Hi, we want our own robot vacuum that also mops, with a station that charges it and empties its dust. We only sell online, to homes with hard floors, rugs and pets, and plan on 200,000 sets a year. Returns on these come from hair jams, missed docking and parts cracked by the courier. So hair must come off the main brush without tools, the robot must dock when it arrives 7 mm off line, and the set must survive a 0.8 m drop in its carton. Keep the set under 10 kg without packaging.

The robot has to go under sofas and between chair legs: at most 105 mm high and 390 mm across. It should cross bevelled door thresholds up to 20 mm high, run 2.9 hours on a charge, and hold at least 0.35 l of dust and 0.2 l of water. The station stands against a hall wall, at most 340 mm wide, 450 deep and 510 high, and should take at least 2 l of dust before anyone touches it. It runs on 230 V, may draw 1,000 W while emptying, and must stay below 80 dB(A) at a metre. It all has to pass the household appliance safety standard, IEC 60335.

We need it at about €150 ex works, or the shop price doesn't work. The factory is an injection moulder with a small metal stamping shop. Their moulds open straight and take straight slides, but no collapsing cores, and assembly is people with screwdrivers. Motors and sensor units can be bought in.

The designer's answer:

**What the targets ask for**

I allow 5 kg for the robot, or 49 N. The load cases are the station's ramp, a 20 mm bevelled threshold, hair in the brush, and the carton drop. For 2.9 hours, energy decides the pack. Eight 18650 cells hold 14.4 V × 5.2 Ah = 75 Wh, an average of 26 W. Four cells would leave 13 W, less than the 18 W blower takes alone.

**A body that can turn under a sofa**

The robot is round, with its wheels on the centre line, so it turns within its own outline. A square nose cleans corners better, but on a 350 mm body its corners sweep 2 × 175 × √2 = 495 mm, and chair legs would trap it. Two side brushes reach for the corners instead. A lidar turret raises the 78 mm deck to 93 mm. A camera would save that height but needs light, which is missing under a sofa.

**Thresholds and the ramp**

Each 70 mm wheel sits on a trailing arm with its brushed motor on the pivot. Three spur stages give 44/12 × 52/13 × 52/13 = 58.7, so 4,700 rpm becomes 80 rpm, or 0.29 m/s. The 6° ramp needs 49 × sin 6° × 0.035 / 2 = 0.09 N m a wheel, against 0.15 rated. A 30° bevel needs 0.43 N m, against a 0.7 peak. That peak puts 0.7 / 0.0208 = 34 N on the last mesh. Over 5.6 mm of face at module 0.8, with a form factor of 0.3, this is about 25 MPa, against acetal's yield of about 65; the rated torque, which counts for fatigue, gives 5. Moulded gears on steel pins are therefore enough, and the price rules out metal ones. The axle runs in two sintered bronze bushes.

The arm drops 26°, or 26.5 mm at the axle. A spring of about 13.4 N on a 37.5 mm lever gives 13.4 × 37.5 / 59.3 = 8.5 N at the tyre. The robot's weight overcomes that on a flat floor, so the body height stays fixed. Skids ahead of the caster and ahead of the roller lift them on to an edge.

**Hair in the main brush**

The roller has two TPE blades and two bristle rows. It turns at 1,200 rpm through a 7.9:1 train, and 0.05 N m gives 2.4 N at the blade tips. Its frame floats on pivots, and runners on the guard ride on the floor, so the blades keep their bite. The guard unlatches at four catches and the roller tilts out of its square drive. A screwed guard would be cheaper to mould but fails the tool-free demand. The side brushes snap on to bought gearmotors; their 0.03 N m gives 0.4 N at a 70 mm reach.

**One bin, two directions of suction**

Air runs from the roller through a rubber bellows into the bin, then through the filters to a bought 1,500 Pa blower. Two flaps lie against the underside of the bin. The robot's suction pulls them shut, and the station's pulls them open, so emptying needs no actuator on the robot. The bin's dirty side is about 92 × 92 × 50 mm, or 0.42 l.

**Wetting the cloth only when it drives**

The tank slides in at the rear. A gravity feed would keep dripping while parked, so a pump draws through a valve that opens at 2 kPa; 50 mm of water gives only 0.5 kPa. Six 0.5 mm jets feed the cloth. A small gearmotor with a 1.5 mm eccentric scrubs the plate to and fro, and its 0.01 N m gives 6.7 N. Two spinning pads would need a second drive or gears between them.

**A tower within 340 mm**

The 182 mm bag chamber and the 161 mm motor enclosure side by side measure 343 mm before any shell. They are stacked instead: robot under an arch, motor above it, bag on top under the lid. The robot enters nose first, which leaves most of the wet cloth outside the ramp.

The 950 W motor hangs between rubber rings in a housing, inside a second drum with about 11 mm of air between. If the carton limits a drop to 50 g, the 1.25 kg motor pushes with 1.25 × 50 × 9.81 = 610 N. The housing therefore stands on two shelves of the rear shell, and its screws don't carry an upright landing alone. If the shelves take it all, each 21 × 2.8 mm arm of the housing sees 305 × 28 / 27.4 = 312 MPa; PC-ABS yields near 55, so the arms need ribs.

A bag keeps dust off the user's hands, which an emptied bin would not. Reed and bag switches cut the motor's relay when the lid is open or the bag missing.

**Finding the ports every time**

Kerbs flare inward and meet the tyres' inner faces. At their full 3 mm height they catch an error of about 8 mm and leave 1 mm a side. A lip and a chock then hold each tyre. The sole squeezes two foam seals by 1 mm, and sprung bronze contacts meet nickelled brass pads.

**Moulds, plastics and money**

At this volume the structure is injection moulded. Robot structure is PC-ABS for toughness in parcels; the bin and duct cover are clear PC, so blockages show. The station's shells, base and motor housings are flame-retardant PC-ABS, because mains runs inside. A closed duct can't leave a straight-opening mould, so the ramp's channel is open below and gets a screwed cover. For the same reason the tower splits into front and rear shells. The bumper's leaf springs, the charging pads and the contacts are stamped.

One grille serves both sides, one base plate is turned over for the other side, and the wheel drives' pinion and first gear also drive the roller.

**Leads, tubes and building it**

Leads to the wheel arms and roller frame have slack. The deck's four leads have loops, so they are plugged in with the deck held 120 mm up. Silicone tubes link tank socket, pump and drip bar.

Wheel modules, roller unit, bin and tank are built aside. The tank's top and the bumper's cap are welded; the factory must confirm that it can. The chassis is filled mostly from above, the deck is screwed from below, and the bumper slides on. The station grows from its base: rear shell, then the head with motor and bag chamber, then the liner. Two screws release the liner to show the board; two release the battery door.

**Check against the brief**

Robot size is met: 353 mm long, 349 mm wide and 93 mm high (390 across and 105 high allowed). Brush tips pass the rim only diagonally. Station size is met: 296 mm wide, 403 mm deep with the cord guard, 456 mm high (340, 450 and 510 allowed), with the lid shut and the robot away. Mass is met at 9.0 kg of 10. Capacities are met: 0.42 l of dust, about 0.24 l of water and about 2.2 l in the bag (0.35, 0.2 and 2 l asked). Tool-free hair removal from the main brush is met, and so is 230 V. A motor rated at the full 1,000 W would leave nothing for the 20 V supply, which gives up to 20 W and, at an assumed 80% efficiency, takes 25 W. The station's motor therefore draws at most 950 W, its maker's tolerance included, with slightly less suction. That makes 950 + 25 = 975 W, so the 1,000 W limit is met by the ratings, even while the robot charges; the total is to be tested.

Running 2.9 hours is to be tested. The nameplates add up to about 48 W, which gives only 1.6 hours, so it needs blower and roller turned well down and the wheels lightly loaded. The controller must therefore cap the average at 22 W (not in the model yet), so that 2.9 hours take 22 × 2.9 = 64 Wh and leave about 15% of the pack for ageing and early cut-off, and cleaning is to be tested at that. Thresholds up to 20 mm are missed: tyre load falls to an estimated 5 N at full drop, and a square edge above about 14 mm meets the bumper first. So does a 30° bevel, which rises 34 × tan 30° = 20 mm between caster and bumper. The bumper's foot and the chassis' front edge must be raised, and the wheel springs strengthened as far as the robot's weight allows. How far each can go has still to be worked out, and the result tested on a 20 mm threshold. Docking 7 mm off line, noise and IEC 60335 are to be tested, and so is the carton drop, once the motor housing's arms have ribs and the carton's cushions, still to be drawn, are sized for 50 g.

The €150 is not costed: parts, moulds and labour must be priced before release; brushed wheel and roller motors, moulded gears and shared parts serve it.

Three weak spots stay open. Charging at 1 A takes over five hours, which the buyer must judge. The cloth doesn't lift, so the mop module should come off for rugs; the buyer has to agree, or the plate needs a lift. Hair in the caster can't be reached as easily, because its clip is inside the chassis; a stem that snaps in from below must replace it.

To be done next, the first and last of them not yet in the model that follows:

1. Redraw the nose and size the springs (holds up release).
2. Run the pack down at the cap (holds up release).
3. Rib the motor housing's arms (holds up release).

design.py (build123d, millimetres) builds the pieces and their assembly, and ends with product, the parts list, where each made piece names the folder of its shop programs. Its other words: bodies: what moves as one, the first standing still; joins: how the copies of a body hold; joints: a tree, each at 0 in the pose drawn; stops: copies that meet at the end of a range; loops: pins that close a linkage; couples: gears, screws, belts and cables; springs: their two ends; cables: drawn only; order: each copy with the way it comes from, and how far; show: about six seconds of the product at work; along: threaded on before the wire is fixed; slings: cloth or cord fast to two bodies; bends: pressed aside as the other moves; limbs: a latch, tab or flap that bends as part of its piece; yearly: how many are made in a year; spec: the ratings, loads, sizes and flows of such a product; drives: what moves each axis. Part 1 of 6:

FILE: design.py
"""Robot vacuum and mop on its auto-empty station.

The robot's pieces are sized in its own frame: x to its right, y forward, z up from its floor plane,
the origin under its centre. The station's pieces are sized from the room's floor.
"""
import functools
import math

from build123d import *


# ---- Moulding and fastening
WALL = 2
DRAFT = 0.6
PLAY = 0.2
PILOT, CLEAR, BOSS = 2.35, 3.2, 6  # for 2.9 thread-forming screws
SMALL_PILOT, SMALL_CLEAR, SMALL_BOSS = 1.8, 2.5, 4.8  # for 2.2 thread-forming screws
SWITCH_PILOT = 1.6  # for 2.0 thread-forming screws
FLAT_HEADS, SINK = {2.2: 3.8, 2.9: 5.5}, 0.2  # ISO 7050 heads, and how far they lie under the face
LEAD_IN = 0.4
COVE, RIB_COVE = WALL / 2, WALL / 4  # the radius between two walls, and at the root of a rib

# ---- Robot: body
BODY_R = 174.5
FLOOR, FLOOR_TOP = 9.5, 12.5
SKIRT_TOP, RIM_FOOT, RIM_TOP = 22, 71.5, 77
DECK_UNDER, DECK = 73.5, 75.5
PANEL_R, PANEL_UNDER, PANEL_TOP = 160, 76, 78
SEAM_Y, NOTCH_W = 68, 42
HEIGHT = 93
TURRET = (0, 64)
DRUM_D, CAP_D, CAP_FOOT, DISC_D, PLINTH_D, CUTOUT_D = 70, 76, 89, 71, 86, 90
BUTTON, BUTTON_D, BUTTON_TRAVEL = (58, 98), 22, 0.9
GRILLE_MID, GRILLE_HALF = -22.3, 22
LOUVRES, LOUVRE_Z, LOUVRE_PITCH, LOUVRE_H, LOUVRE_HALF, VENT_HALF = 7, 34.8, 5, 2.6, 19, 9
GRILLE_TABS = (-14, 14)
FLOOR_R, DECK_FRONT_R = 165.5, 153.5
TOWERS = ((82, 91), (56, 128), (158, -7), (72, -30))  # and their mirror images
TOWER_TOP = 50
DECK_SCREW, DECK_SEAT = (50, -140), 69.6
PANEL_SCREWS, PANEL_SEAT = ((-112, 76), (-76, 76), (76, 76), (112, 76), (0, 140)), 69
HINGE_X, HINGE_Y, HINGE_Z, HINGE_W, LID_OPEN = 94, 78, 71, 14, 110
HINGE_FOOT_W, HINGE_FOOT_L = 30, 15
POWER_SWITCH, SWITCH_SEAT = (-92, -64), 70
SKIDS = ((25, 163.6, 13.3, 138, 4), (72, 72, FLOOR, 48.5, 3.3))  # x, then y and z of nose and heel

# ---- Robot: bumper
BUMPER_TRAVEL, BUMPER_SWAY, BUMPER_END = 4, 2, 1.4
BADGE_HALF, BADGE_SEAT = 11.5, 75.1
BADGE_GATE = (0, 168)  # it lies in a dimple of the cap
WINDOW_HALF, WINDOW_SILL = 16, 41
WALL_WINDOW, WALL_WINDOW_TOP = (12, 19), 36
STRIP_R, STRIP_ANGLES, STRIP_FOOT = 169.7, (6, 42, 74, 106, 138, 174), 13.7
GUIDE_PIN, GUIDE_PIN_D, GUIDE_TOP = (154.5, 27), 5.15, 18
BUMPER_SWITCH_TURN, STRIKE = 40, (12, 11.3)  # where the pin stands in the switch's own axes
LEAF_ANGLES, LEAF_R, LEAF_BOSS_R, LEAF_SEAT = (66, 114), 167.2, 155, 28.5
LEAF_L, LEAF_W, LEAF_T = 84, 7, 0.3

# ---- Robot: wheel modules
TRACK, WHEEL_D, WHEEL_W, RIM_D, TREADS = 230, 70, 18, 62, 20
STAGES = ((0.5, 12, 44), (0.6, 13, 52), (0.8, 13, 52))  # module, pinion, wheel
SHIFT, BACKLASH = 0.3, 0.16  # in modules
CENTRES = [m * (a + b) / 2 for m, a, b in STAGES]
SHAFTS = (0, CENTRES[0], CENTRES[0] + CENTRES[1], sum(CENTRES))
ARM_L, ARM_X, ARM_NOSE_R, ARM_END_R, ARM_DROP = SHAFTS[3], 125.5, 13, 24.5, 26
PIVOT_Z = 30
ARM_RISE = math.degrees(math.asin((WHEEL_D / 2 - PIVOT_Z) / ARM_L))
PIVOT_Y = ARM_L * math.cos(math.radians(ARM_RISE))
GEAR_ROOM, GEAR_PIN_D, FIRST_PIN = 14.5, 2, (0.8, 3.5)  # floor and mouth of the first gear pin's seat
GATE_R, GATE_PAD, GATE_RELIEF = 5, 2.2, 0.6  # the gears' gates lie beside their thrust faces, and the second gear's runs in a groove of the cover
ARM_SCREWS = ((19, 14.5), (19, -14.5), (42, 18.5), (42, -18.5))
LEVER_L, LEVER_W, LEVER_LEAN, SPRING_X, SPRING_HOOK_Y = 38.5, 8, ARM_DROP / 2, 134, -33
MOTOR_D, MOTOR_SHAFT_D, MOTOR_HOLES = 27.7, 2.3, 16  # RS-365 and RS-385 front face
JOURNAL_D, TRUNNION_D, AXLE_D, AXLE_HEX, BUSH_D = 31, 8, 10, 8, 13
HOUSING = (102, 146.5, -39.5, 79)
HOUSING_FOOT, HOUSING_ROOF = 20, WHEEL_D / 2 + ARM_END_R
HOUSING_SCREWS = ((97.5, -28), (112, 83.5), (151, -20))
DROP_SWITCH, SWITCH_HOLES, SWITCH_T = (114, 41), 6.5, 5.8

# ---- Robot: caster
CASTER, CASTER_D, CASTER_W, CASTER_TRAIL = (0, 136), 24, 16, 7
CASTER_WELL_D, CASTER_ROOF, STEM_D, STEM_FOOT, STEM_SEAT, STEM_BOSS_TOP = 45, 30, 4, 27, 36, 45

# ---- Robot: roller unit
ROLLER_Y, ROLLER_Z, ROLLER_R, BRISTLE_R = 18, 19.5, 20.5, 19.9  # blades reach 1 below the tyres, bristles 0.4
CORE_D, ROLLER_X, ROLLER_TWIST, SOCKET = 20, 81, 90, 13
SKIN_D, BLADE_X = 17.8, ROLLER_X - 3  # the core under its rubber skin
HOOD_R, HOOD_FOOT, HOOD_X = 21.5, 6, (-82.5, 84.5)
FRAME_PIVOT, FRAME_ARM_X, FRAME_SINK, FRAME_FLOAT = (55, 18), 60, 3, 6
CAP_SCREW = (73, 55)
IDLER_TEETH, ROLLER_TEETH, TRAIN_ANGLES = 34, 28, (98, 85, 14)
CASE_EARS, CASE_SCREWS = ((-26, -9), (26, -9)), ((-15, 9), (13.5, 14), (-17.5, 26))
LATCH_X, CATCH_TOP, GUARD_FOOT = 50, 17, 3.5
LIP_Y, LIP_T, LIP_H = -1.5, 1, 5
THROAT_W, THROAT_Z, THROAT_END = 60, (28, 44), -8.5
FOLDS, FOLD_H = 2, 4

# ---- Robot: side brushes
BRUSH, BRUSH_R, BRUSH_ARMS, TUFT_TIP = (102, 104), 70, 3, -0.3
BRUSH_DRIVE_ANGLE, BRUSH_DRIVE_SEAT, BRUSH_DRIVE_HOLES = 143, 19, ((11, 10), (11, -10))

# ---- Robot: bin and blower
BIN = (-55, 55, -119, -23.5)
BIN_FOOT, BIN_TOP, BIN_WALL = 15, 67, 1.6
BIN_LID, BIN_BRIM, BIN_GASKET_T = 68, 1.4, 1.5
BIN_HINGE, BIN_HINGE_Y, BIN_LUG_ROOT, BIN_LID_OPEN = (59.4, 68.8), (-94, -58), 66.4, 145
BIN_BARB_Z, BIN_TAB_W, BIN_TAB_FOOT, BIN_TAB_BEND = 50, 20, 44, 4
BIN_MAGNET, BIN_SENSOR = (-51, -96), (-63, -96)
INLET_STUDS, INLET_STUD_Z, INLET_FLAP_T, INLET_OPEN = (-20, 0, 20), 47.5, 0.6, 70
WELL = (-56.5, 56.5, -121, -22)
PORT, PORT_W, PORT_L = (24.5, -37.5), 23, 18
FLAP_PIVOT, FLAP_T, FLAP_LAP, FLAP_OPEN = (-51, 11.5), 1.6, 1.5, 60
FLAP_LUGS, FLAP_KNUCKLE = (9.5, 12), (-2.8, 9.3)
FLAP_WIRE, FLAP_COIL_R, FLAP_COILS, FLAP_PITCH, FLAP_PRELOAD = 0.4, 1.4, 12, 0.48, 90
SUMP_HALF, SOLE, SOLE_Y, CHUTE, CHUTE_Y = 46, 4, (-55, -17), (28, 25), -36
OUTLET_Y, OUTLET_Z = (-100, -52), (18.5, 28)
FILTER_X, PREFILTER_T, FOAM_T, FILTER_GAP, FILTER_SEAL_T = (38.5, 49.5), 1.2, 2, 2, 6
HANDLE_Z, HANDLE_Y, HANDLE_REACH = 72, (-108, -34.5), 36
BLOWER, BLOWER_D, BLOWER_Z = (99, -81), 75, (32, 67)
BLOWER_EAR_R, BLOWER_EAR_ANGLES, DUCT_FOOT, DUCT_TOP = 42, (14, 130, 230), 13.3, 30
MOUNT_T, SPACER = 4, (4, 3, 9.5)
EXHAUST_Y, EXHAUST_Z = (-63, -44), (38, 62)

# ---- Robot: mop module
TANK_R, BAY_Y, BAY_ROOF = 178.5, -123, 66
TANK_FOOT, TANK_RIM, TANK_TOP, TANK_END_X = 12.3, 63.5, 65.7, 126
POCKET_W, POCKET_Z, LATCH_TOP, COVER_LIP = 40, (36, 58.5), 48, 60.5
GRIP_HALF, GRIP_Y, GRIP_TOP = 28, -163, 17.5
MOP_R, PLATE_FOOT, CLOTH_T = 165, 3, 4  # the floor squeezes the cloth's pile by 1
DRY_BAY, BAY_WALL, COVER = (41.4, -132.6), 3, (38.8, -135.2)
LATCH_Y, LATCH_TRAVEL, LATCH_SPRING = -161, 3.6, (0, -168)
HOOK_Y, HOOK_HEEL, HOOK_SLOPE = -168, 65, 30  # the latch's catching face, its lower edge, and the lead-in
SPRING_PILOT_D, SPRING_PILOT_BORE, SPRING_PILOT_H, SPRING_PILOT_TAPER = 5.8, 3.4, 3, 5  # in each end of the latch's spring
FILLER, SPIGOT, MOP_PLUG = (72, -143), (-75, 20), (24, -146)
TONGUE_X, TONGUE_END, TONGUE_TOP = (62, 92), -143, 12
MOP_FRONT, MOP_POSTS, MOP_MOTOR, MOP_THROW = -68, ((50, -132), (40, -152)), (0, -146), 1.5
PUMP, DRIP = (-112, -95), (-68, -80)
JETS, JET_PITCH, JET_D, DRIP_BAR_T = 6, 42, 0.5, 1.5

# ---- Robot: electrics
BATTERY, BATTERY_Y, BATTERY_FOOT, BATTERY_ROOF = (135, 38, 38), 87, 11.3, 50  # eight 18650 cells, 4S2P
DOOR_SCREW, DOOR_SEAT = (77, 78), 14
BOARD, BOARD_Y, BOARD_Z, BOARD_HOLES = (144, 66), 87, 54.5, (96, 55)
BOARD_NOTCH, BATTERY_SOCKET, POWER_PITCH = (59, 12), (65, BATTERY_Y), 3  # for the battery's lead
PLUG_PEGS = ((53.85, 2.35), (53.85, -2.35), (-66.85, -3))  # for the pegs of two Molex 43650 headers
PROCESSOR, PROCESSOR_SIZE = (-18, 6), (30, 22, 5.5)
SOCKETS = {  # on the main board: the middle of each mouth, and its heading
    "battery": (59, 0, 0), "right wheel": (72, -19, 0), "right switches": (72, 12.5, 0), "wall": (72, 21.5, 0),
    "left wheel": (-72, -19, 180), "power": (-72, -3, 180), "left switches": (-72, 12.5, 180),
    "left brush": (-64, 33, 90), "left cliff": (-37, 33, 90), "charge": (-24, 33, 90), "obstacle": (-8, 33, 90), "key": (22, 33, 90), "right cliff": (37, 33, 90), "right brush": (64, 33, 90),
    "roller": (-37, -33, 270), "pump": (-27, -33, 270), "speaker": (-17, -33, 270), "carpet": (-7, -33, 270), "bin": (3, -33, 270), "lidar": (14, -33, 270), "mop": (25, -33, 270), "blower": (37, -33, 270)}
KEY_BOARD, KEY_BOARD_Z, KEY_HOLES, KEY_H = (40, 20), 65.1, 34, 2.5  # a PTS810 key
LIDAR_EAR_R, LIDAR_EAR_ANGLES, LIDAR_SEAT = 44, (40, 140, 220, 320), 66
OBSTACLE_SCREW, OBSTACLE_SEAT = (15, 146), 47
CLIFF = (((41, 146), -15), ((124, 93), -52), ((154, -36), -103))  # place and heading
CLIFF_SIZE, CLIFF_EAR, CLIFF_SEAT = (16, 7), 12.5, 18.5
CHARGE_PAD, PAD_W, PAD_T, PAD_SEAT, PAD_SCREW_Y = (36, 128), 14, 0.5, 20, 114.5
SPEAKER, CARPET_SENSOR, WALL_SENSOR = (-128, -64), (-80, -52), (151, 45.5)

# ---- Station
RAMP_ANGLE, RAMP_Z = 6, 18.3  # the robot's floor plane under its centre
DOCK_WALL, BASE_WALL, DOCK_FOOT = 3, 3.8, 1.5
RAMP_FRONT, RAMP_KNEE, RAMP_END, BASE_HALF = -85, -60, 185, 150
TOWER_FRONT, TOWER_SEAM, TOWER_BACK, TOWER_HALF, TOWER_CORNER = 100, 200, 308, 107, 45
TOP_Y, TOP_Z, TOP_SLOPE = 204, 427.5, 8.5
DOCK_LID_R, DOCK_LID_TOP, DOCK_LID_UNDER = 103.5, 15.5, 12
ARCH = ((90, 197), (150, 183, 200), (256, 135, 28), (256, 41, 20))  # the shells' edge: y, z, radius
CEILING = ((90, 181), (150, 167, 200), (260, 128))  # the liner's face over the robot: y, z, radius
BACK_PANEL = ((120, 247), (64, 251), (61, 254))  # and behind it: x, y
LIGHT_Z, LIGHT_W, BEACON_Z, BEACON_W = 411, 18, 185.5, 24
BEACON_SEAT = TOWER_FRONT + 7.5
PANE, PANE_Z, PANE_T, HOMING, HOMING_Z = (116, 50), 92, 1.5, (26, 14), 98  # the gloss pane behind the robot, and the beacon that looks through it
VENTS, VENT_PITCH = 4, 4.5
CHAMBER_R, CHAMBER_BACK, CHAMBER_FLOOR, CHAMBER_LIP = 91, 257, 298, 10.15
RISER, RISER_D, RISER_TOP, INLET_Z = (-34, 279), 32, 366, 392
DOCK_HINGE, DOCK_HINGE_X, DOCK_HINGE_HALF, LEAF, DOCK_LID_OPEN = (97, 8), 6, 37, 4, 103  # five leaves a side
FAN, FAN_D, FAN_TOP, FAN_H = (0, 188), 106, 294, 100
CAN_R, CAN_FOOT, CAN_TOP, CAN_EAR_R, CAN_EAR_ANGLES = 66, 187, 288, 73, (30, 150, 215, 325)
MOTOR_LEAD = (33, -19)  # its way out, from the motor's axis
DRUM_R, DRUM_FOOT = 80.5, 194  # the noise housing
SHELL_SCREW_X, SHELL_SCREW_Z, LUG_Y = 99, (412, 276), 192
BACK_SCREW_X, BACK_SCREW_Z, LINER_SCREW_Z, HEAD_SCREW_Z, LINER_BOSS_END = 58, (31, 430), 100, 279, 274
LAP_L, LAP_T, LAP_PLAY = 3, 1.2, 0.5
DUCT_SCREWS, DUCT_REAR_SCREWS = ((50, -10), (36, 62)), ((-61, 272), (3, 275))
DUCT_COVER_Z, DUCT_SEAT, DUCT_CLEAR, DUCT_SLOT = 0.5, 2.5, 2.8, 1.6
FEET = ((100, -30), (75, 280))
UNDER_SCREWS, UNDER_REAR_SCREW, UNDER_Z = ((100, 2), (110, 60)), (88, 266), (2.5, 6)
WIRE_X, WIRE_Y, BASE_RIBS = 64, 261, (20, 150, 225)
CONTACT_SCREW_Y, CONTACT_SEAT, CONTACT_W, CONTACT_T, CONTACT_SLOPE = 88, 18.4, 8, 0.4, 40
DOCK_BOARD, DOCK_BOARD_Y, DOCK_BOARD_Z, DOCK_BOARD_HOLES = (96, 56), 224, 179, (84, 20)
DOCK_SOCKETS = {  # on the station's board, which hangs upside down
    "cord": (-12, 28, 90), "supply in": (-32, 28, 90), "motor": (-30, -28, 270),
    "supply out": (16, 28, 90), "contacts": (24.5, 28, 90), "bag": (32.5, 28, 90), "pressure": (40.5, 28, 90),
    "beacon": (14, -28, 270), "light": (22, -28, 270), "lid": (30, -28, 270), "homing": (39.5, -28, 270)}
SUPPLY, SUPPLY_HOLES, GLAND = (22, 278), 56, (12, 84)
CORD_Y, CLAMP_Z, CLAMP_PITCH, CLAMP_GAP, CLAMP_T = 282, 112, 16, 4.8, 3  # for a 5.8 cord
BAG_SWITCH, PRESSURE_SWITCH = (22, -22), (-66, 245)  # the first from the inlet's middle
LID_SENSOR_R, LID_SENSOR_ANGLE, LID_MAGNET_R, LID_MAGNET_ANGLE = 97, -35, 95.5, -38
GRIP_GROOVES = (-38, -45, -52)
# On the ramp, in the docked robot's frame
CRADLE_X, CRADLE_LIP, CRADLE_CHOCK = (103, 126), ((-30, 0), (-11, 1.5), (-4, 0)), ((13.8, 0), (14.6, 3), (19, 3), (32, 0))
KERB_H, KERB_T, KERB_PLAY, KERB_FLARE, KERB_Y = 3, 2.5, 1, 10, (-58, -20, 17)
SWELL_HALF, SWELL_H, SWELL_Y = 48, 3.5, (-65, -54.5, -14, -3.5)
DOCK_PORT, DOCK_PORT_SIZE, PORT_SEAL_W, PORT_SEAL_T, PORT_SEAL_SEAT = (PORT[0], -35.5), (31, 27), 4, 4, 1


# ================================================================ Sketches and features

def polar(r, angle, centre=(0, 0)):
    return (centre[0] + r * math.cos(math.radians(angle)), centre[1] + r * math.sin(math.radians(angle)))


def both(*points):
    """Each point and its mirror image across the centre line."""
    return [(side * x, y) for x, y in points for side in (1, -1)]


def tan(angle):
    return math.tan(math.radians(angle))


def rect(x0, x1, y0, y1, r=0):
    with BuildSketch() as sketch:
        with Locations(((x0 + x1) / 2, (y0 + y1) / 2)):
            Rectangle(abs(x1 - x0), abs(y1 - y0))
        if r:
            fillet(sketch.vertices(), r)
    return sketch.sketch


def rects(w, h, *centres, r=0):
    return Sketch([rect(x - w / 2, x + w / 2, y - h / 2, y + h / 2, r).face() for x, y in centres or [(0, 0)]])


def grown(limits, by, r=0):
    x0, x1, y0, y1 = limits
    return rect(x0 - by, x1 + by, y0 - by, y1 + by, r)


def discs(d, *centres):
    with BuildSketch() as sketch:
        with Locations(*(centres or [(0, 0)])):
            Circle(d / 2)
    return sketch.sketch


def rings(outer, inner, *centres):
    return discs(outer, *centres) - discs(inner, *centres)


def polygon(*corners):
    """Corners are (x, y), or (x, y, radius) where they are rounded."""
    with BuildSketch() as sketch:
        Polygon(*[corner[:2] for corner in corners], align=None)
        for x, y, r in (corner for corner in corners if len(corner) == 3):
            fillet(sketch.vertices().sort_by_distance((x, y, 0))[0], r)
    return sketch.sketch


def symmetric(*corners):
    """A polygon from the corners of its right half."""
    return polygon(*corners, *[(-corner[0], *corner[1:]) for corner in corners[::-1]])


def hull(*circles):
    """The outline round circles (x, y, r), listed counter-clockwise."""
    pairs = list(zip(circles, circles[1:] + circles[:1]))
    normals = [math.degrees(math.atan2(b[1] - a[1], b[0] - a[0]) - math.acos((a[2] - b[2]) / math.dist(a[:2], b[:2]))) for a, b in pairs]
    with BuildSketch() as sketch:
        with BuildLine():
            for (a, b), start, end in zip(pairs, normals, normals[1:] + normals[:1]):
                Line(polar(a[2], start, a), polar(b[2], start, b))
                ThreePointArc(*[polar(b[2], start + (end - start) % 360 * k, b) for k in (0, 0.5, 1)])
        make_face()
    return sketch.sketch


def slot(a, b, d):
    return hull((*a, d / 2), (*b, d / 2))


def mirrored(sketch):
    """The sketch and its mirror image across the centre line."""
    return sketch + Rot(0, 180, 0) * Sketch([-face for face in sketch.faces()])


def blended(plan, r):
    """A square plan with its inside corners rounded."""
    with BuildSketch() as sketch:
        add(plan)
        around = [polar(0.1, 45 + 90 * k) for k in range(4)]
        fillet([corner for corner in sketch.vertices() if sum(face.is_inside(Vector(corner) + way) for face in plan.faces() for way in around) == 3], r)
    return sketch.sketch


def flatted(d, across):
    """A shaft or bore with one flat."""
    return discs(d) & rect(-d, d, -d, across - d / 2)


def hexagon(across):
    with BuildSketch() as sketch:
        RegularPolygon(across / 2, 6, major_radius=False)
    return sketch.sketch


def teeth(module, count, shift=0):
    """A 20 degree involute spur gear, one tooth on +x."""
    pitch, angle = module * count / 2, math.radians(20)
    base, tip, root = pitch * math.cos(angle), pitch + module * (1 + shift), pitch - module * (1.25 - shift)
    thick = module * (math.pi / 2 + 2 * shift * math.tan(angle) - BACKLASH / 2)
    foot = max(base, root)

    def flank(r, tooth, side):
        roll = math.acos(base / r)
        half = thick / (2 * pitch) + math.tan(angle) - angle - math.tan(roll) + roll
        return 360 * tooth / count + side * math.degrees(half)

    edges = []
    for k in range(count):
        for side in (-1, 1):
            edges.append(Edge.make_three_point_arc(*[polar(r, flank(r, k, side)) for r in (foot, (foot + tip) / 2, tip)]))
            if root < base:
                edges.append(Edge.make_line(polar(root, flank(foot, k, side)), polar(foot, flank(foot, k, side))))
        edges.append(Edge.make_line(polar(tip, flank(tip, k, -1)), polar(tip, flank(tip, k, 1))))
        edges.append(Edge.make_line(polar(root, flank(foot, k, 1)), polar(root, flank(foot, k + 1, -1))))
    return Sketch([Face(Wire.combine(edges)[0])])


def prism(sketch, start, end, draft=None, along="z"):
    """The sketch extruded from start to end, its sides leaning in by the draft; sides up to 3 high have none.
    Along x the sketch is in (y, z), along y in (x, z); a Plane gives any other direction."""
    draft = (DRAFT if abs(end - start) > 3 else 0) if draft is None else draft
    plane, sign = along, 1
    if isinstance(along, str):
        plane, sign = {"x": (Plane.YZ, 1), "y": (Plane.XZ, -1), "z": (Plane.XY, 1)}[along]
    start, end, solids = sign * start, sign * end, []
    for face in sketch.faces():
        solid = Solid.extrude(Pos(0, 0, start) * face, (0, 0, end - start))
        if draft:
            sides = [side for side in solid.faces() if abs(side.normal_at().Z) < 0.5]
            solid = solid.draft(sides, Plane((0, 0, start), z_dir=(0, 0, end - start)), draft)
        solids.append(plane.location * solid)
    return Part(solids)


def turned(profile, start=0, end=360, centre=(0, 0)):
    """A profile in (r, z) revolved about the upright through centre."""
    face = Pos(*centre) * Rot(0, 0, start) * (Plane.XZ * profile.face())
    return Part([Solid.revolve(face, end - start, Axis((*centre, 0), (0, 0, 1)))])


def at_level(shape, z, plane=Plane.XY):
    """The edges that lie flat at this height."""
    return [edge for edge in shape.edges() if all(abs(plane.to_local_coords(edge @ k).Z - z) < 0.01 for k in (0, 0.4, 1))]


def rounded(body, z, r=COVE):
    """The body with its edges at this height rounded."""
    return Part([solid.fillet(r, at_level(solid, z)) for solid in body.solids()])


def basin(plan, floor, mouth, r=COVE):
    """The room within a wall: it widens toward its mouth, and is rounded into its floor."""
    return rounded(prism(plan, floor, mouth, -DRAFT), floor, r)


def coved(walls, root, way=1, r=COVE, plane=Plane.XY):
    """Walls that rise (way 1) or hang (way -1) from the level root, with a fillet round their foot."""
    floor = prism(rects(900, 900), root, root - way, 0, plane)
    body = (floor + walls).solid()
    return body.fillet(r, [edge for edge in at_level(body, root, plane) if edge not in floor.edges() and edge.length < 900]) - floor


def pad(*extrusion, **options):
    add(prism(*extrusion, **options))


def pocket(*extrusion, **options):
    add(prism(*extrusion, **options), mode=Mode.SUBTRACT)


def trim(*extrusion, **options):
    add(prism(*extrusion, **options), mode=Mode.INTERSECT)


def remove(*solids):
    add(list(solids), mode=Mode.SUBTRACT)


def holes(d, centres, start, end, along="z"):
    pocket(discs(d, *centres), start, end, along=along)


def bosses(centres, root, top, small=False, deeper=0):
    """Screw bosses, cored down to the wall that they stand on, or this much deeper."""
    pad(discs((SMALL_BOSS if small else BOSS) + 2 * abs(top - root) * tan(DRAFT), *centres), root, top)
    holes(SMALL_PILOT if small else PILOT, centres, top, root + math.copysign(deeper, root - top))


def countersinks(d, places):
    """90 degree seats for screws of diameter d; each place has its z out of the face."""
    r = FLAT_HEADS[d] / 2 + SINK
    remove(*[place * turned(polygon((0, 0), (0, d / 2 - r), (d / 2, d / 2 - r), (r, 0))) for place in places])


def lead_in(d, mouth, way, centre=(0, 0)):
    """The 45 degree mouth of a bore that runs from there up (way 1) or down (way -1)."""
    r = d / 2 + LEAD_IN
    return turned(polygon((0, mouth), (r, mouth), (r - 1.5 * LEAD_IN, mouth + way * 1.5 * LEAD_IN), (0, mouth + way * 1.5 * LEAD_IN)), centre=centre)


def lead_ins(d, centres, mouth, way):
    remove(*[lead_in(d, mouth, way, centre) for centre in centres])


def nose_of(d, end, way, by=LEAD_IN):
    """What is taken off a shaft's end, from which the shaft runs up (way 1) or down (way -1)."""
    return turned(polygon((d / 2 - by, end), (d / 2 + by, end), (d / 2 + by, end + way * 2 * by)))


def cups(d, centres, mouth, seat, wall=WALL, hole=CLEAR, along="z"):
    """Hollow posts, open at the mouth, with a screw hole through the seat."""
    way = math.copysign(1, seat - mouth)
    pad(discs(d + 2 * wall, *centres), mouth, seat, along=along)
    pocket(discs(d, *centres), mouth, seat - way * wall, along=along)
    holes(hole, centres, seat - way * wall, seat, along)


def strip(points, thickness, radius):
    """The section of a bent strip through the corners of its middle line."""
    with BuildSketch() as sketch:
        with BuildLine() as line:
            FilletPolyline(*points, radius=radius + thickness / 2)
            path = line.wire()
        sides = [path.offset_2d(thickness / 2, side=side, closed=False) for side in (Side.LEFT, Side.RIGHT)]
        caps = [Edge.make_line(end, min((sides[1] @ 0, sides[1] @ 1), key=lambda p: (p - end).length)) for end in (sides[0] @ 0, sides[0] @ 1)]
        make_face([*sides[0].edges(), *sides[1].edges(), *caps])
    return sketch.sketch


def coil(outer, wire, length):
    """A coil spring at its fitted length."""
    with BuildPart() as spring:
        pad(rings(outer, outer - 2 * wire), 0, length, 0)
    return spring.part


# ================================================================ Wheel modules
# The arm's pieces have their origin on the pivot: x toward the axle, z outboard.

LEVER_ANGLE = -(90 - ARM_RISE + LEVER_LEAN)
LEVER_TIP = polar(LEVER_L, LEVER_ANGLE)
SPRING_Y, SPRING_Z = polar(LEVER_L, 90 - LEVER_LEAN, (PIVOT_Y, PIVOT_Z))
PEG_D = 3.5
SPRING_D, SPRING_WIRE = 7, 0.8
SPRING_ENDS = (SPRING_HOOK_Y - (PEG_D + SPRING_WIRE) / 2 - 0.05, SPRING_Y + (PEG_D + SPRING_WIRE) / 2 + 0.05)
WHEEL_SPRING_L = SPRING_ENDS[1] - SPRING_ENDS[0]
LEVER_STOP_Y = PIVOT_Y - (HOUSING_ROOF + WALL - PIVOT_Z) * tan(LEVER_LEAN) - LEVER_W / 2 / math.cos(math.radians(LEVER_LEAN))
MOTOR_SCREWS = ((0, MOTOR_HOLES / 2), (0, -MOTOR_HOLES / 2))
PINION_STOP = 8.9  # a ring on the cover keeps the pinion on its shaft


def arm_outline(inset=0):
    return hull((0, 0, ARM_NOSE_R - inset), (ARM_L, 0, ARM_END_R - inset))


def lever(length, width):
    return slot((0, 0), polar(length, LEVER_ANGLE), width)


def gated_hub(d):
    return discs(d) + slot((0, 0), (GATE_R, 0), GATE_PAD)


def gate_groove(pin):
    return rings(2 * GATE_R + 3.5, 2 * GATE_R - 3.5, pin)


def post_window(root, wire, depth=WALL):
    """Through it the mould forms the underside of a spring post's head."""
    return prism(rect(-3.3, -PEG_D / 2 + 0.15, -1.4, 1.4), root - depth, wire + 0.7)


def spring_post(root, wire):
    """A pedestal up to the spring's eye, a short peg and a head that hooks over the wire; the spring pulls toward +x."""
    seat = wire - SPRING_WIRE / 2 - 0.05
    with BuildPart() as post:
        pad(rect(-4.4, 1.5, -3.8, 3.8, 1.5), root, seat)
        pad(discs(PEG_D), root, wire + 2.4, 0)
        pad(rect(-3, 0, -1.2, 1.2, 0.5), wire + 0.7, wire + 2.4)
    return post.part


ARM_POST = Pos(*LEVER_TIP) * Rot(0, 0, ARM_RISE)
HOUSING_POST = Pos(SPRING_X, SPRING_HOOK_Y) * Rot(0, 0, 90)


@functools.cache
def make_right_arm():
    axle, pins = (ARM_L, 0), [(x, 0) for x in SHAFTS[1:3]]
    spring_lever = lever(LEVER_L, LEVER_W) + ARM_POST * rect(-4.6, 1, -3.9, 3.9, 1.6)
    with BuildPart() as arm:
        pad(arm_outline() + discs(JOURNAL_D + 2.5) + spring_lever, 0, WALL)
        add(prism(arm_outline(), WALL, GEAR_ROOM, 1) - rounded(prism(arm_outline(1.9), WALL, GEAR_ROOM, -1), WALL))
        pocket(discs(5.6, *MOTOR_SCREWS), WALL, WALL + COVE)
        add(ARM_POST * spring_post(WALL - 1, SPRING_X - ARM_X))
        # Flanges stiffen the spring's lever.
        pad(lever(LEVER_L - 9, LEVER_W) - lever(LEVER_L - 9, LEVER_W - 4) - arm_outline(1), WALL, 11)
        pad(spring_lever - lever(LEVER_L - 6, LEVER_W - 4) - lever(LEVER_L - 12, LEVER_W + 1), WALL, 4.4)
        remove(ARM_POST * post_window(WALL, SPRING_X - ARM_X))
        bosses(ARM_SCREWS, WALL, GEAR_ROOM, small=True)
        # The motor's sleeve is the inboard journal.
        pad(discs(JOURNAL_D + 2.5), 0, -21.2, 1)
        pad(discs(JOURNAL_D - PLAY), -21.2, -25, 1)
        pocket(discs(MOTOR_D + 0.8), -25, 0, 0.8)
        holes(10.1, [(0, 0)], 0, WALL)
        holes(2.8, MOTOR_SCREWS, 0, WALL)
        pad(discs(5, pins[1]), 0, -0.95)
        pad(discs(5, pins[0]), WALL, FIRST_PIN[1])
        for pin, (floor, mouth) in zip(pins, (FIRST_PIN, (0, WALL))):
            holes(GEAR_PIN_D - 0.02, [pin], mouth, floor)
            lead_ins(GEAR_PIN_D - 0.2, [pin], mouth, -1)
        add(coved(prism(discs(BUSH_D + 4, axle), 0, -4), 0, -1, RIB_COVE))
        holes(BUSH_D + 0.02, [axle], -4, 1)
        lead_ins(BUSH_D, [axle], -4, 1)
        holes(AXLE_D + 0.6, [axle], 1, WALL)
    return arm.part


def make_left_arm():
    with BuildPart() as arm:
        add(make_right_arm())
        mirror(about=Plane.XZ, mode=Mode.REPLACE)
    return arm.part


def make_arm_cover():
    top, pins = GEAR_ROOM + WALL, [(x, 0) for x in SHAFTS[1:3]]
    with BuildPart() as cover:
        pad(arm_outline(0.1), GEAR_ROOM, top)
        pad(discs(BUSH_D + 4, (ARM_L, 0)), GEAR_ROOM, 9.5)
        holes(BUSH_D + 0.02, [(ARM_L, 0)], 9.5, GEAR_ROOM)
        lead_ins(BUSH_D, [(ARM_L, 0)], 9.5, 1)
        pad(arm_outline(1.75) - arm_outline(3.1) - discs(SMALL_BOSS + 1, *ARM_SCREWS), GEAR_ROOM, GEAR_ROOM - 3, 3)  # enters the arm before the pins meet their holes
        pad(discs(TRUNNION_D + 3), top, top + 2)
        pad(discs(TRUNNION_D - PLAY), top + 2, top + 5.2)
        pad(discs(7), GEAR_ROOM, PINION_STOP)
        pocket(discs(4.5), PINION_STOP, top + 3.4)
        pad(discs(5, *pins), top, top + 1.4)
        holes(GEAR_PIN_D + 0.05, pins, GEAR_ROOM, top + 0.45)
        lead_ins(GEAR_PIN_D, pins, GEAR_ROOM, 1)
        pocket(gate_groove(pins[1]), GEAR_ROOM, GEAR_ROOM + GATE_RELIEF)
        holes(SMALL_CLEAR, ARM_SCREWS, GEAR_ROOM, top)
    return cover.part


def make_motor_pinion():
    with BuildPart() as gear:
        pad(teeth(*STAGES[0][:2], SHIFT), 3.4, 8.4, 0)
        pocket(flatted(MOTOR_SHAFT_D - 0.03, 1.97), 3.4, 8.4, 0)
        lead_ins(MOTOR_SHAFT_D - 0.2, [(0, 0)], 3.4, 1)
    return gear.part


def make_first_gear():
    with BuildPart() as gear:
        pad(teeth(STAGES[0][0], STAGES[0][2], -SHIFT), 4.5, 8.5, 0)
        pocket(discs(17), 4.5, 6.5)
        pad(gated_hub(6), 6.5, FIRST_PIN[1] + PLAY)
        pad(teeth(*STAGES[1][:2], SHIFT), 8.5, GEAR_ROOM - PLAY, 0)
        pocket(discs(GEAR_PIN_D + 0.15), 0, GEAR_ROOM, 0)
    return gear.part


def make_second_gear():
    with BuildPart() as gear:
        pad(teeth(STAGES[1][0], STAGES[1][2], -SHIFT), 9.2, 13.7, 0)
        pocket(discs(26), 13.7, 11.2)
        pad(gated_hub(6), 11.2, GEAR_ROOM - PLAY)
        pad(teeth(*STAGES[2][:2], SHIFT), WALL + PLAY, 9.2, 0)
        pocket(discs(GEAR_PIN_D + 0.15), 0, GEAR_ROOM, 0)
    return gear.part


AXLE_END = GEAR_ROOM - 0.8  # room for the gate's vestige


def make_output_gear():
    with BuildPart() as gear:
        pad(teeth(STAGES[2][0], STAGES[2][2], -SHIFT), 2.8, 8.4, 0)
        pocket(discs(34), 8.4, 5.4, 0)
        pad(discs(AXLE_D + 2.5), WALL + PLAY, 9.3)
        fillet(at_level(gear, 5.4), COVE)
        pad(discs(AXLE_D - 0.12), WALL + PLAY, -4.3)
        pad(discs(AXLE_D - 0.12), 9.3, AXLE_END)
        remove(nose_of(AXLE_D - 0.2, AXLE_END, -1))
        for z, d, r in ((2.8, AXLE_D + 2.5, RIB_COVE), (WALL + PLAY, AXLE_D, 0.3)):
            fillet([edge for edge in at_level(gear, z) if abs(edge.length - math.pi * d) < 1], r)
        pad(hexagon(AXLE_HEX), -4.3, -14)
        pocket(discs(5.6), GEAR_ROOM, -3)
        holes(PILOT, [(0, 0)], -14, -3)
    return gear.part


WHEEL_OUT = TRACK / 2 + WHEEL_W / 2 - ARM_X
WHEEL_IN = WHEEL_OUT - WHEEL_W


def make_wheel():
    with BuildPart() as wheel:
        pad(discs(RIM_D), WHEEL_IN, WHEEL_OUT)
        pocket(discs(RIM_D - 4.8), WHEEL_OUT, -14)
        pocket(discs(RIM_D - 4.8), WHEEL_IN, -16)
        pad(rings(BUSH_D + 8.5, BUSH_D + 5), -14, -1)  # labyrinth lip round the arm's boss
        pad(discs(AXLE_HEX + 5), -14, -4.4)
        fillet(at_level(wheel, -14) + at_level(wheel, -16), COVE)
        pocket(hexagon(AXLE_HEX + 0.05), -4.4, -14)
        with PolarLocations(0, 6):
            add(coved(prism(rect(BUSH_D / 2 + 3.3, RIM_D / 2 - 1.5, -0.7, 0.7), -14, -7), -14, r=RIB_COVE))
        holes(CLEAR, [(0, 0)], -16, -14)
    return wheel.part


def make_tyre():
    middle = (WHEEL_IN + WHEEL_OUT) / 2
    groove = rect(WHEEL_D / 2 - 1.8, WHEEL_D / 2 + 1, -2, 2)
    with BuildPart() as tyre:
        for edge, start in ((WHEEL_IN, 0), (WHEEL_OUT, 180 / TREADS)):
            pad(discs(WHEEL_D) - [Rot(0, 0, start + 360 * k / TREADS) * groove for k in range(TREADS)], middle, edge)
        pocket(discs(RIM_D - 1.5), WHEEL_IN, WHEEL_OUT)  # stretched on to the rim
    return tyre.part


def housing_plan(inset=0):
    x0, x1, y0, y1 = HOUSING
    return polygon((x0 + inset, y0 + inset, 4 - inset), (x1 - inset, y0 + inset, 4 - inset), (x1 - inset, y1 - inset, 8 - inset), (x0 + inset, y1 - inset, 4 - inset))


def housing_body(inset=0):
    """The box over the arm, with the hump over the tyre."""
    roof, top, r = HOUSING_ROOF + WALL - inset, DECK_UNDER - 0.5 - inset, COVE + WALL - inset
    hump = prism(rect(0, ARM_X + 1.7 - inset, -30 + inset, 30 - inset, r + 0.5), roof - r - 1, top)
    body = rounded(prism(housing_plan(inset), HOUSING_FOOT, roof), roof, r) + rounded(hump & prism(housing_plan(inset), HOUSING_FOOT, top), top, r)
    return body if inset else body + (coved(hump, roof) & prism(rect(HOUSING[0] + r + 1, HOUSING[1], -50, 50), roof, roof + COVE))


def arch(d, y, z, foot):
    """A round-topped notch for a pivot at (y, z), open toward foot."""
    lean = abs(z - foot) * tan(1)
    return discs(d, (y, z)) + polygon((y - d / 2, z), (y - d / 2 - lean, foot), (y + d / 2 + lean, foot), (y + d / 2, z))


def switch_holes(centre, heading=0):
    """The screw's, then the peg's."""
    return [polar(side * SWITCH_HOLES / 2, heading, centre) for side in (1, -1)]


def switch_seats(screws, pegs, seat):
    """A peg locates each microswitch on a roof, and a screw holds it."""
    pad(discs(1.9, *pegs), seat, seat + 4)
    pad(discs(4.6, *screws), seat - WALL, seat - 5.2)
    holes(SWITCH_PILOT, screws, seat, seat - 5.2)


@functools.cache
def make_right_wheel_housing():
    top = HOUSING_ROOF + WALL
    with BuildPart() as housing:
        add(housing_body())
        pad(discs(11, *HOUSING_SCREWS), HOUSING_FOOT, HOUSING_FOOT + WALL)
        remove(housing_body(WALL))
        holes(CLEAR, HOUSING_SCREWS, HOUSING_FOOT, HOUSING_FOOT + WALL)
        pocket(arch(JOURNAL_D + PLAY, PIVOT_Y, PIVOT_Z, HOUSING_FOOT), HOUSING[0] - 1, HOUSING[0] + 3, 0, "x")
        pocket(arch(TRUNNION_D + PLAY, PIVOT_Y, PIVOT_Z, HOUSING_FOOT), HOUSING[1] - 3, HOUSING[1] + 1, 0, "x")
        # The slot's rear end stops the lever at full drop.
        pocket(rect(ARM_X - 0.7, ARM_X + 13.5, LEVER_STOP_Y, 74), HOUSING_ROOF, top)
        add(HOUSING_POST * spring_post(top - 1, SPRING_Z))
        remove(HOUSING_POST * post_window(top, SPRING_Z, WALL + COVE))
        switch_seats(*[[hole] for hole in switch_holes(DROP_SWITCH)], top)
    return housing.part


def make_left_wheel_housing():
    with BuildPart() as housing:
        add(make_right_wheel_housing())
        mirror(about=Plane.YZ, mode=Mode.REPLACE)
    return housing.part


def make_wheel_spring():
    """Its hooks stand at right angles, one for each peg."""
    eye, bore = (SPRING_D - SPRING_WIRE) / 2, SPRING_D - 2 * SPRING_WIRE
    with BuildPart() as spring:
        pad(rings(SPRING_D, bore), 1.5 * eye, WHEEL_SPRING_L - 1.5 * eye, 0)
        for along, z in (("y", eye), ("x", WHEEL_SPRING_L - eye)):
            pad(rings(SPRING_D, bore, (0, z)), -SPRING_WIRE / 2, SPRING_WIRE / 2, along=along)
        trim(rects(2 * SPRING_D, 2 * SPRING_D), 0, WHEEL_SPRING_L, 0)
    return spring.part


# ================================================================ Caster

def fork_bell(inset=0):
    return turned(polygon((0, 15), (21 - inset, 15), (20.6 - inset, 29 - inset, 7 - inset), (0, 29 - inset)))


def make_caster_fork():
    axle = (-CASTER_TRAIL, CASTER_D / 2)
    cheek = polygon((axle[0] - 7, 28), (axle[0] - 4, axle[1] - 4, 3), (axle[0] + 4, axle[1] - 4, 3), (axle[0] + 16, 28))
    inner = CASTER_W / 2 + 0.2
    with BuildPart() as fork:
        add(fork_bell())
        remove(fork_bell(WALL))
        add(prism(mirrored(rect(inner, inner + 2.8, -16, 16)), 27.5, 7) & prism(cheek, -12, 12, 0, "x"))
        pad(discs(8.6), 28, STEM_SEAT)
        pocket(discs(STEM_D - 0.06), STEM_FOOT, STEM_SEAT, 0)
        pocket(discs(2.96, axle), -12, 12, 0, "x")
        lead_ins(STEM_D - 0.1, [(0, 0)], STEM_FOOT, 1)
        remove(Plane.YZ.location * lead_in(2.96, inner + 2.8, -1, axle))
    return fork.part


def make_caster_wheel():
    r, half = CASTER_D / 2, CASTER_W / 2
    with BuildPart() as wheel:
        add(turned(polygon((1.6, -half), (r - 1.2, -half, 1.5), (r, 0, 20), (r - 1.2, half, 1.5), (1.6, half))))
        for side in (1, -1):
            pocket(rings(2 * r - 6, 7.4), side * half, side * 1.2, 1.5)
    return wheel.part


STEM_GROOVE = (STEM_BOSS_TOP + PLAY, STEM_BOSS_TOP + PLAY + 0.65)
STEM_TOP, STEM_HEAD = STEM_BOSS_TOP + 2.5, (7, 1.5)


def make_caster_stem():
    with BuildPart() as stem:
        pad(discs(STEM_D), STEM_FOOT, STEM_TOP, 0)
        pad(discs(STEM_HEAD[0]), STEM_FOOT - STEM_HEAD[1], STEM_FOOT)
        chamfer(stem.edges().sort_by(Axis.Z)[-1], 0.3)
        pocket(rings(STEM_D + 1, 3.2), *STEM_GROOVE)  # for an E-clip DIN 6799 3.2
    return stem.part


# ================================================================ Chassis and covers

BOARD_POSTS = both((BOARD_HOLES[0] / 2, BOARD_Y - BOARD_HOLES[1] / 2), (BOARD_HOLES[0] / 2, BOARD_Y + BOARD_HOLES[1] / 2))
BRUSH_DRIVE_SCREWS = both(*[polar(math.hypot(x, y), BRUSH_DRIVE_ANGLE + math.degrees(math.atan2(y, x)), BRUSH) for x, y in BRUSH_DRIVE_HOLES])
BLOWER_EARS = [polar(BLOWER_EAR_R, angle, BLOWER) for angle in BLOWER_EAR_ANGLES]
LIDAR_EARS = [polar(LIDAR_EAR_R, angle, TURRET) for angle in LIDAR_EAR_ANGLES]
KEY_SCREWS = [(BUTTON[0] + side * KEY_HOLES / 2, BUTTON[1]) for side in (1, -1)]
LEAF_BOSSES = [polar(LEAF_BOSS_R, angle) for angle in LEAF_ANGLES]
STRIP_SCREWS = [polar(STRIP_R, angle) for angle in STRIP_ANGLES]
BUMPER_SWITCH = polar(-STRIKE[1], 90 - BUMPER_SWITCH_TURN, polar(STRIKE[0], -BUMPER_SWITCH_TURN, GUIDE_PIN))
CLIFF_PLACES = [Pos(side * x, y) * Rot(0, 0, 90 + side * (heading - 90)) for (x, y), heading in CLIFF for side in (1, -1)]
CLIFF_SCREWS = both(*[polar(CLIFF_EAR, heading, place) for place, heading in CLIFF])
GRILLE_ANGLES = (GRILLE_MID, 180 - GRILLE_MID)
SIDE_ARCS = [(angle - GRILLE_HALF, angle + GRILLE_HALF) for angle in GRILLE_ANGLES]
TAB_ANGLES = [angle + tab for angle in GRILLE_ANGLES for tab in GRILLE_TABS]
BIN_MID = (BIN[2] + BIN[3]) / 2
JET_PLACES = [(JET_PITCH * (k - (JETS - 1) / 2), DRIP[1]) for k in range(JETS)]
BODY_END = -0.5  # the bumper's gap begins here
BATTERY_BAY = (-BATTERY[0] / 2 - 1, BATTERY[0] / 2 + 1, BATTERY_Y - BATTERY[1] / 2 - 1, BATTERY_Y + BATTERY[1] / 2 + 1)
WELL_TOP, THROAT_NOTCH = DECK_UNDER - PLAY, (THROAT_W / 2 + 0.7, THROAT_Z[0] - 0.7, THROAT_Z[1] + 0.7)


def nose(inset=0):
    """The outline that the bumper clears when it is pushed in from the front or from either side."""
    ahead, right, left = [discs(2 * (FLOOR_R - inset), centre) for centre in ((0, -BUMPER_TRAVEL), *both((BUMPER_SWAY, -BUMPER_SWAY)))]
    return ahead & right & left


def floor_plan():
    return (nose() & rect(-200, 200, BODY_END, 200)) + (discs(2 * FLOOR_R) & rect(-200, 200, BAY_Y + 0.6, BODY_END))


def bay_plan():
    return (discs(2 * BODY_R - 0.6) & rect(-200, 200, -200, BAY_Y)) + rect(-109, 109, BAY_Y, BAY_Y + 1)


def tank_bay():
    """It widens toward the rear and downward."""
    return prism(polygon((BAY_Y, BAY_ROOF, COVE), (BAY_Y - 60, BAY_ROOF + 60 * tan(DRAFT)), (BAY_Y - 60, TONGUE_TOP - 60 * tan(DRAFT)), (BAY_Y + 0.56, TONGUE_TOP)), -130, 130, 0, "x")


def guide_hood(inset=0):
    return mirrored(rect(HOUSING[1] - 0.5 + inset, 180, 2.5 + inset, GUIDE_PIN[1] + 10.4 - inset))


def chassis_hoods(inset=0):
    """What bulges up from the floor and is open below: battery bay, caster well, door seats and bumper guides."""
    out = WALL - inset
    return [rounded(prism(grown(BATTERY_BAY, out, 4 - inset), FLOOR, BATTERY_ROOF + out), BATTERY_ROOF + out, COVE + out),
            rounded(prism(discs(CASTER_WELL_D + 2 * out, CASTER), FLOOR, CASTER_ROOF + out), CASTER_ROOF + out, COVE + out),
            prism(mirrored(slot((DOOR_SCREW[0] - 9, DOOR_SCREW[1]), DOOR_SCREW, 14.6 - 2 * inset)), FLOOR, DOOR_SEAT + WALL - inset),
            prism(guide_hood(inset) if inset else guide_hood() & nose(0.05), FLOOR, GUIDE_TOP - inset)]


def skirt_profile():
    return polygon((FLOOR_R - 1, FLOOR), (FLOOR_R, FLOOR), (BODY_R, SKIRT_TOP - 2.5), (BODY_R, SKIRT_TOP),
                   (BODY_R - WALL, SKIRT_TOP), (BODY_R - WALL, SKIRT_TOP - 2), (FLOOR_R - 1, FLOOR_TOP))


def notch(x0, x1, sill, top):
    """A notch in a wall, open upward, its sides drafted."""
    lean = abs(top - sill) * tan(1)
    return polygon((x0, sill), (x1, sill), (x1 + lean, top), (x0 - lean, top))


def wheel_opening():
    return mirrored(housing_plan(WALL))


def frame_opening():
    return rect(-HOUSING[0] + 0.5, 94, -14, FRAME_PIVOT[0] - 7, 2) + rect(-90, -70, 0, FRAME_PIVOT[0] - 6.2, 0.5)


def skid(x, nose_y, nose_z, heel_y, heel_z):
    tail = heel_y - 0.4 if heel_y < FRAME_PIVOT[0] else heel_y - 8
    side = polygon((nose_y, nose_z), (nose_y - 6, nose_z + 0.4), (tail, FLOOR + 0.4), (heel_y, heel_z))
    return prism(rect(x - 1.1, x + 1.1, 0, 200), nose_z + 1, 0) & prism(side, -99, 99, 0, "x")


def guide_windows():
    """Diamonds: the springs centre the pins in the front corners, and a hit from the side drives them back along a flank."""
    side = (BUMPER_TRAVEL / math.sqrt(2)) + GUIDE_PIN_D + 0.05
    return mirrored(Pos(GUIDE_PIN[0], GUIDE_PIN[1] - BUMPER_TRAVEL / 2) * Rot(0, 0, 45) * rects(side, side, r=2.2))


def sump():
    """It hangs under the bin's flaps; its flat sole rides up on to the station's seals."""
    back, front = SOLE_Y
    side = polygon((back - 8, FLOOR + 0.1), (back, SOLE), (front, SOLE), (front + 4, SOLE + 2.8), (front + 4, FLOOR + 0.1))
    return prism(rect(-SUMP_HALF, SUMP_HALF, back - 9, front + 2.9), FLOOR + 0.1, SOLE) & prism(side, -99, 99, 0, "x")


SUMP_ROOM = (-SUMP_HALF + 2.5, SUMP_HALF - 2.5, SOLE_Y[0] - 4, PORT[1] + PORT_L / 2 + FLAP_LAP + 0.7)


def sump_room():
    side = polygon((SOLE_Y[0] - 5, BIN_FOOT), (SOLE_Y[0] - 5, FLOOR + 0.5), (SOLE_Y[0] + 0.6, SOLE + WALL), (0, SOLE + WALL), (0, BIN_FOOT))
    return prism(grown(SUMP_ROOM, 0, 1), BIN_FOOT, SOLE) & prism(side, -99, 99, 0, "x")

def sump_relief():
    """It keeps the walls thin where the sole runs on ahead of the bin."""
    behind_well = (SUMP_ROOM[3] + 2.1, WELL[3] - 0.1)
    beside_chutes = rect(-8.5, 8.5, *behind_well) + mirrored(rect(40.5, SUMP_ROOM[1], *behind_well))
    return [prism(rect(*SUMP_ROOM[:2], WELL[3] + 2.7, SOLE_Y[1] + 1, 1) + beside_chutes, FLOOR_TOP, SOLE + 2.5),
            prism(rect(-42, 42, behind_well[0] + 0.1, behind_well[1] - 0.1), FLOOR_TOP, FLOOR + 1)]


def board_posts(d, into_bay):
    """Hollow buttresses on the battery's bay, reaching this far into its wall."""
    walls = [BATTERY_BAY[3] + WALL - into_bay if y > BATTERY_Y else BATTERY_BAY[2] - WALL + into_bay for _, y in BOARD_POSTS]
    return Sketch([(discs(d, (x, y)) + rect(x - d / 2, x + d / 2, y, wall)).face() for (x, y), wall in zip(BOARD_POSTS, walls)])


def chutes():
    return prism(rects(*CHUTE, *both((PORT[0], CHUTE_Y)), r=1.5), SOLE, FLOOR - 1)


def drip_way(d):
    return slot(JET_PLACES[0], JET_PLACES[-1], d)


def well_walls():
    """The wall of the tank's bay, and the bin's well that stands against it."""
    well, face = (WELL[0], WELL[1], -200, WELL[3]), BAY_Y + 3.2
    with BuildSketch() as walls:
        add(rect(-110.5, 110.5, BAY_Y - 0.6, face) + ((grown(well, 2.6, 5) - grown(well, 0, 2.5)) & rect(-99, 99, BAY_Y, 0)))
        fillet([corner for corner in walls.vertices() if abs(corner.Y - face) < 0.01 and abs(corner.X) < 99], 1.5 * COVE)
    return walls.sketch


def on_floor(plan, top):
    """A wall on the chassis' floor. Its fillets keep off the floor's edge, the sump, the frame's opening and the blower pan's gasket."""
    free = (nose(1) & rect(-200, 200, BAY_Y + 2, 200)) - rect(-45, 45, SOLE_Y[0], 0) - rect(-HOUSING[0] - 1, -80, -15, FRAME_PIVOT[0] - 6) - rect(WELL[1] + 1, 150, BAY_Y, -42)
    return coved(prism(plan, FLOOR_TOP, top), FLOOR_TOP) & prism(plan + free, FLOOR_TOP, top, 0)
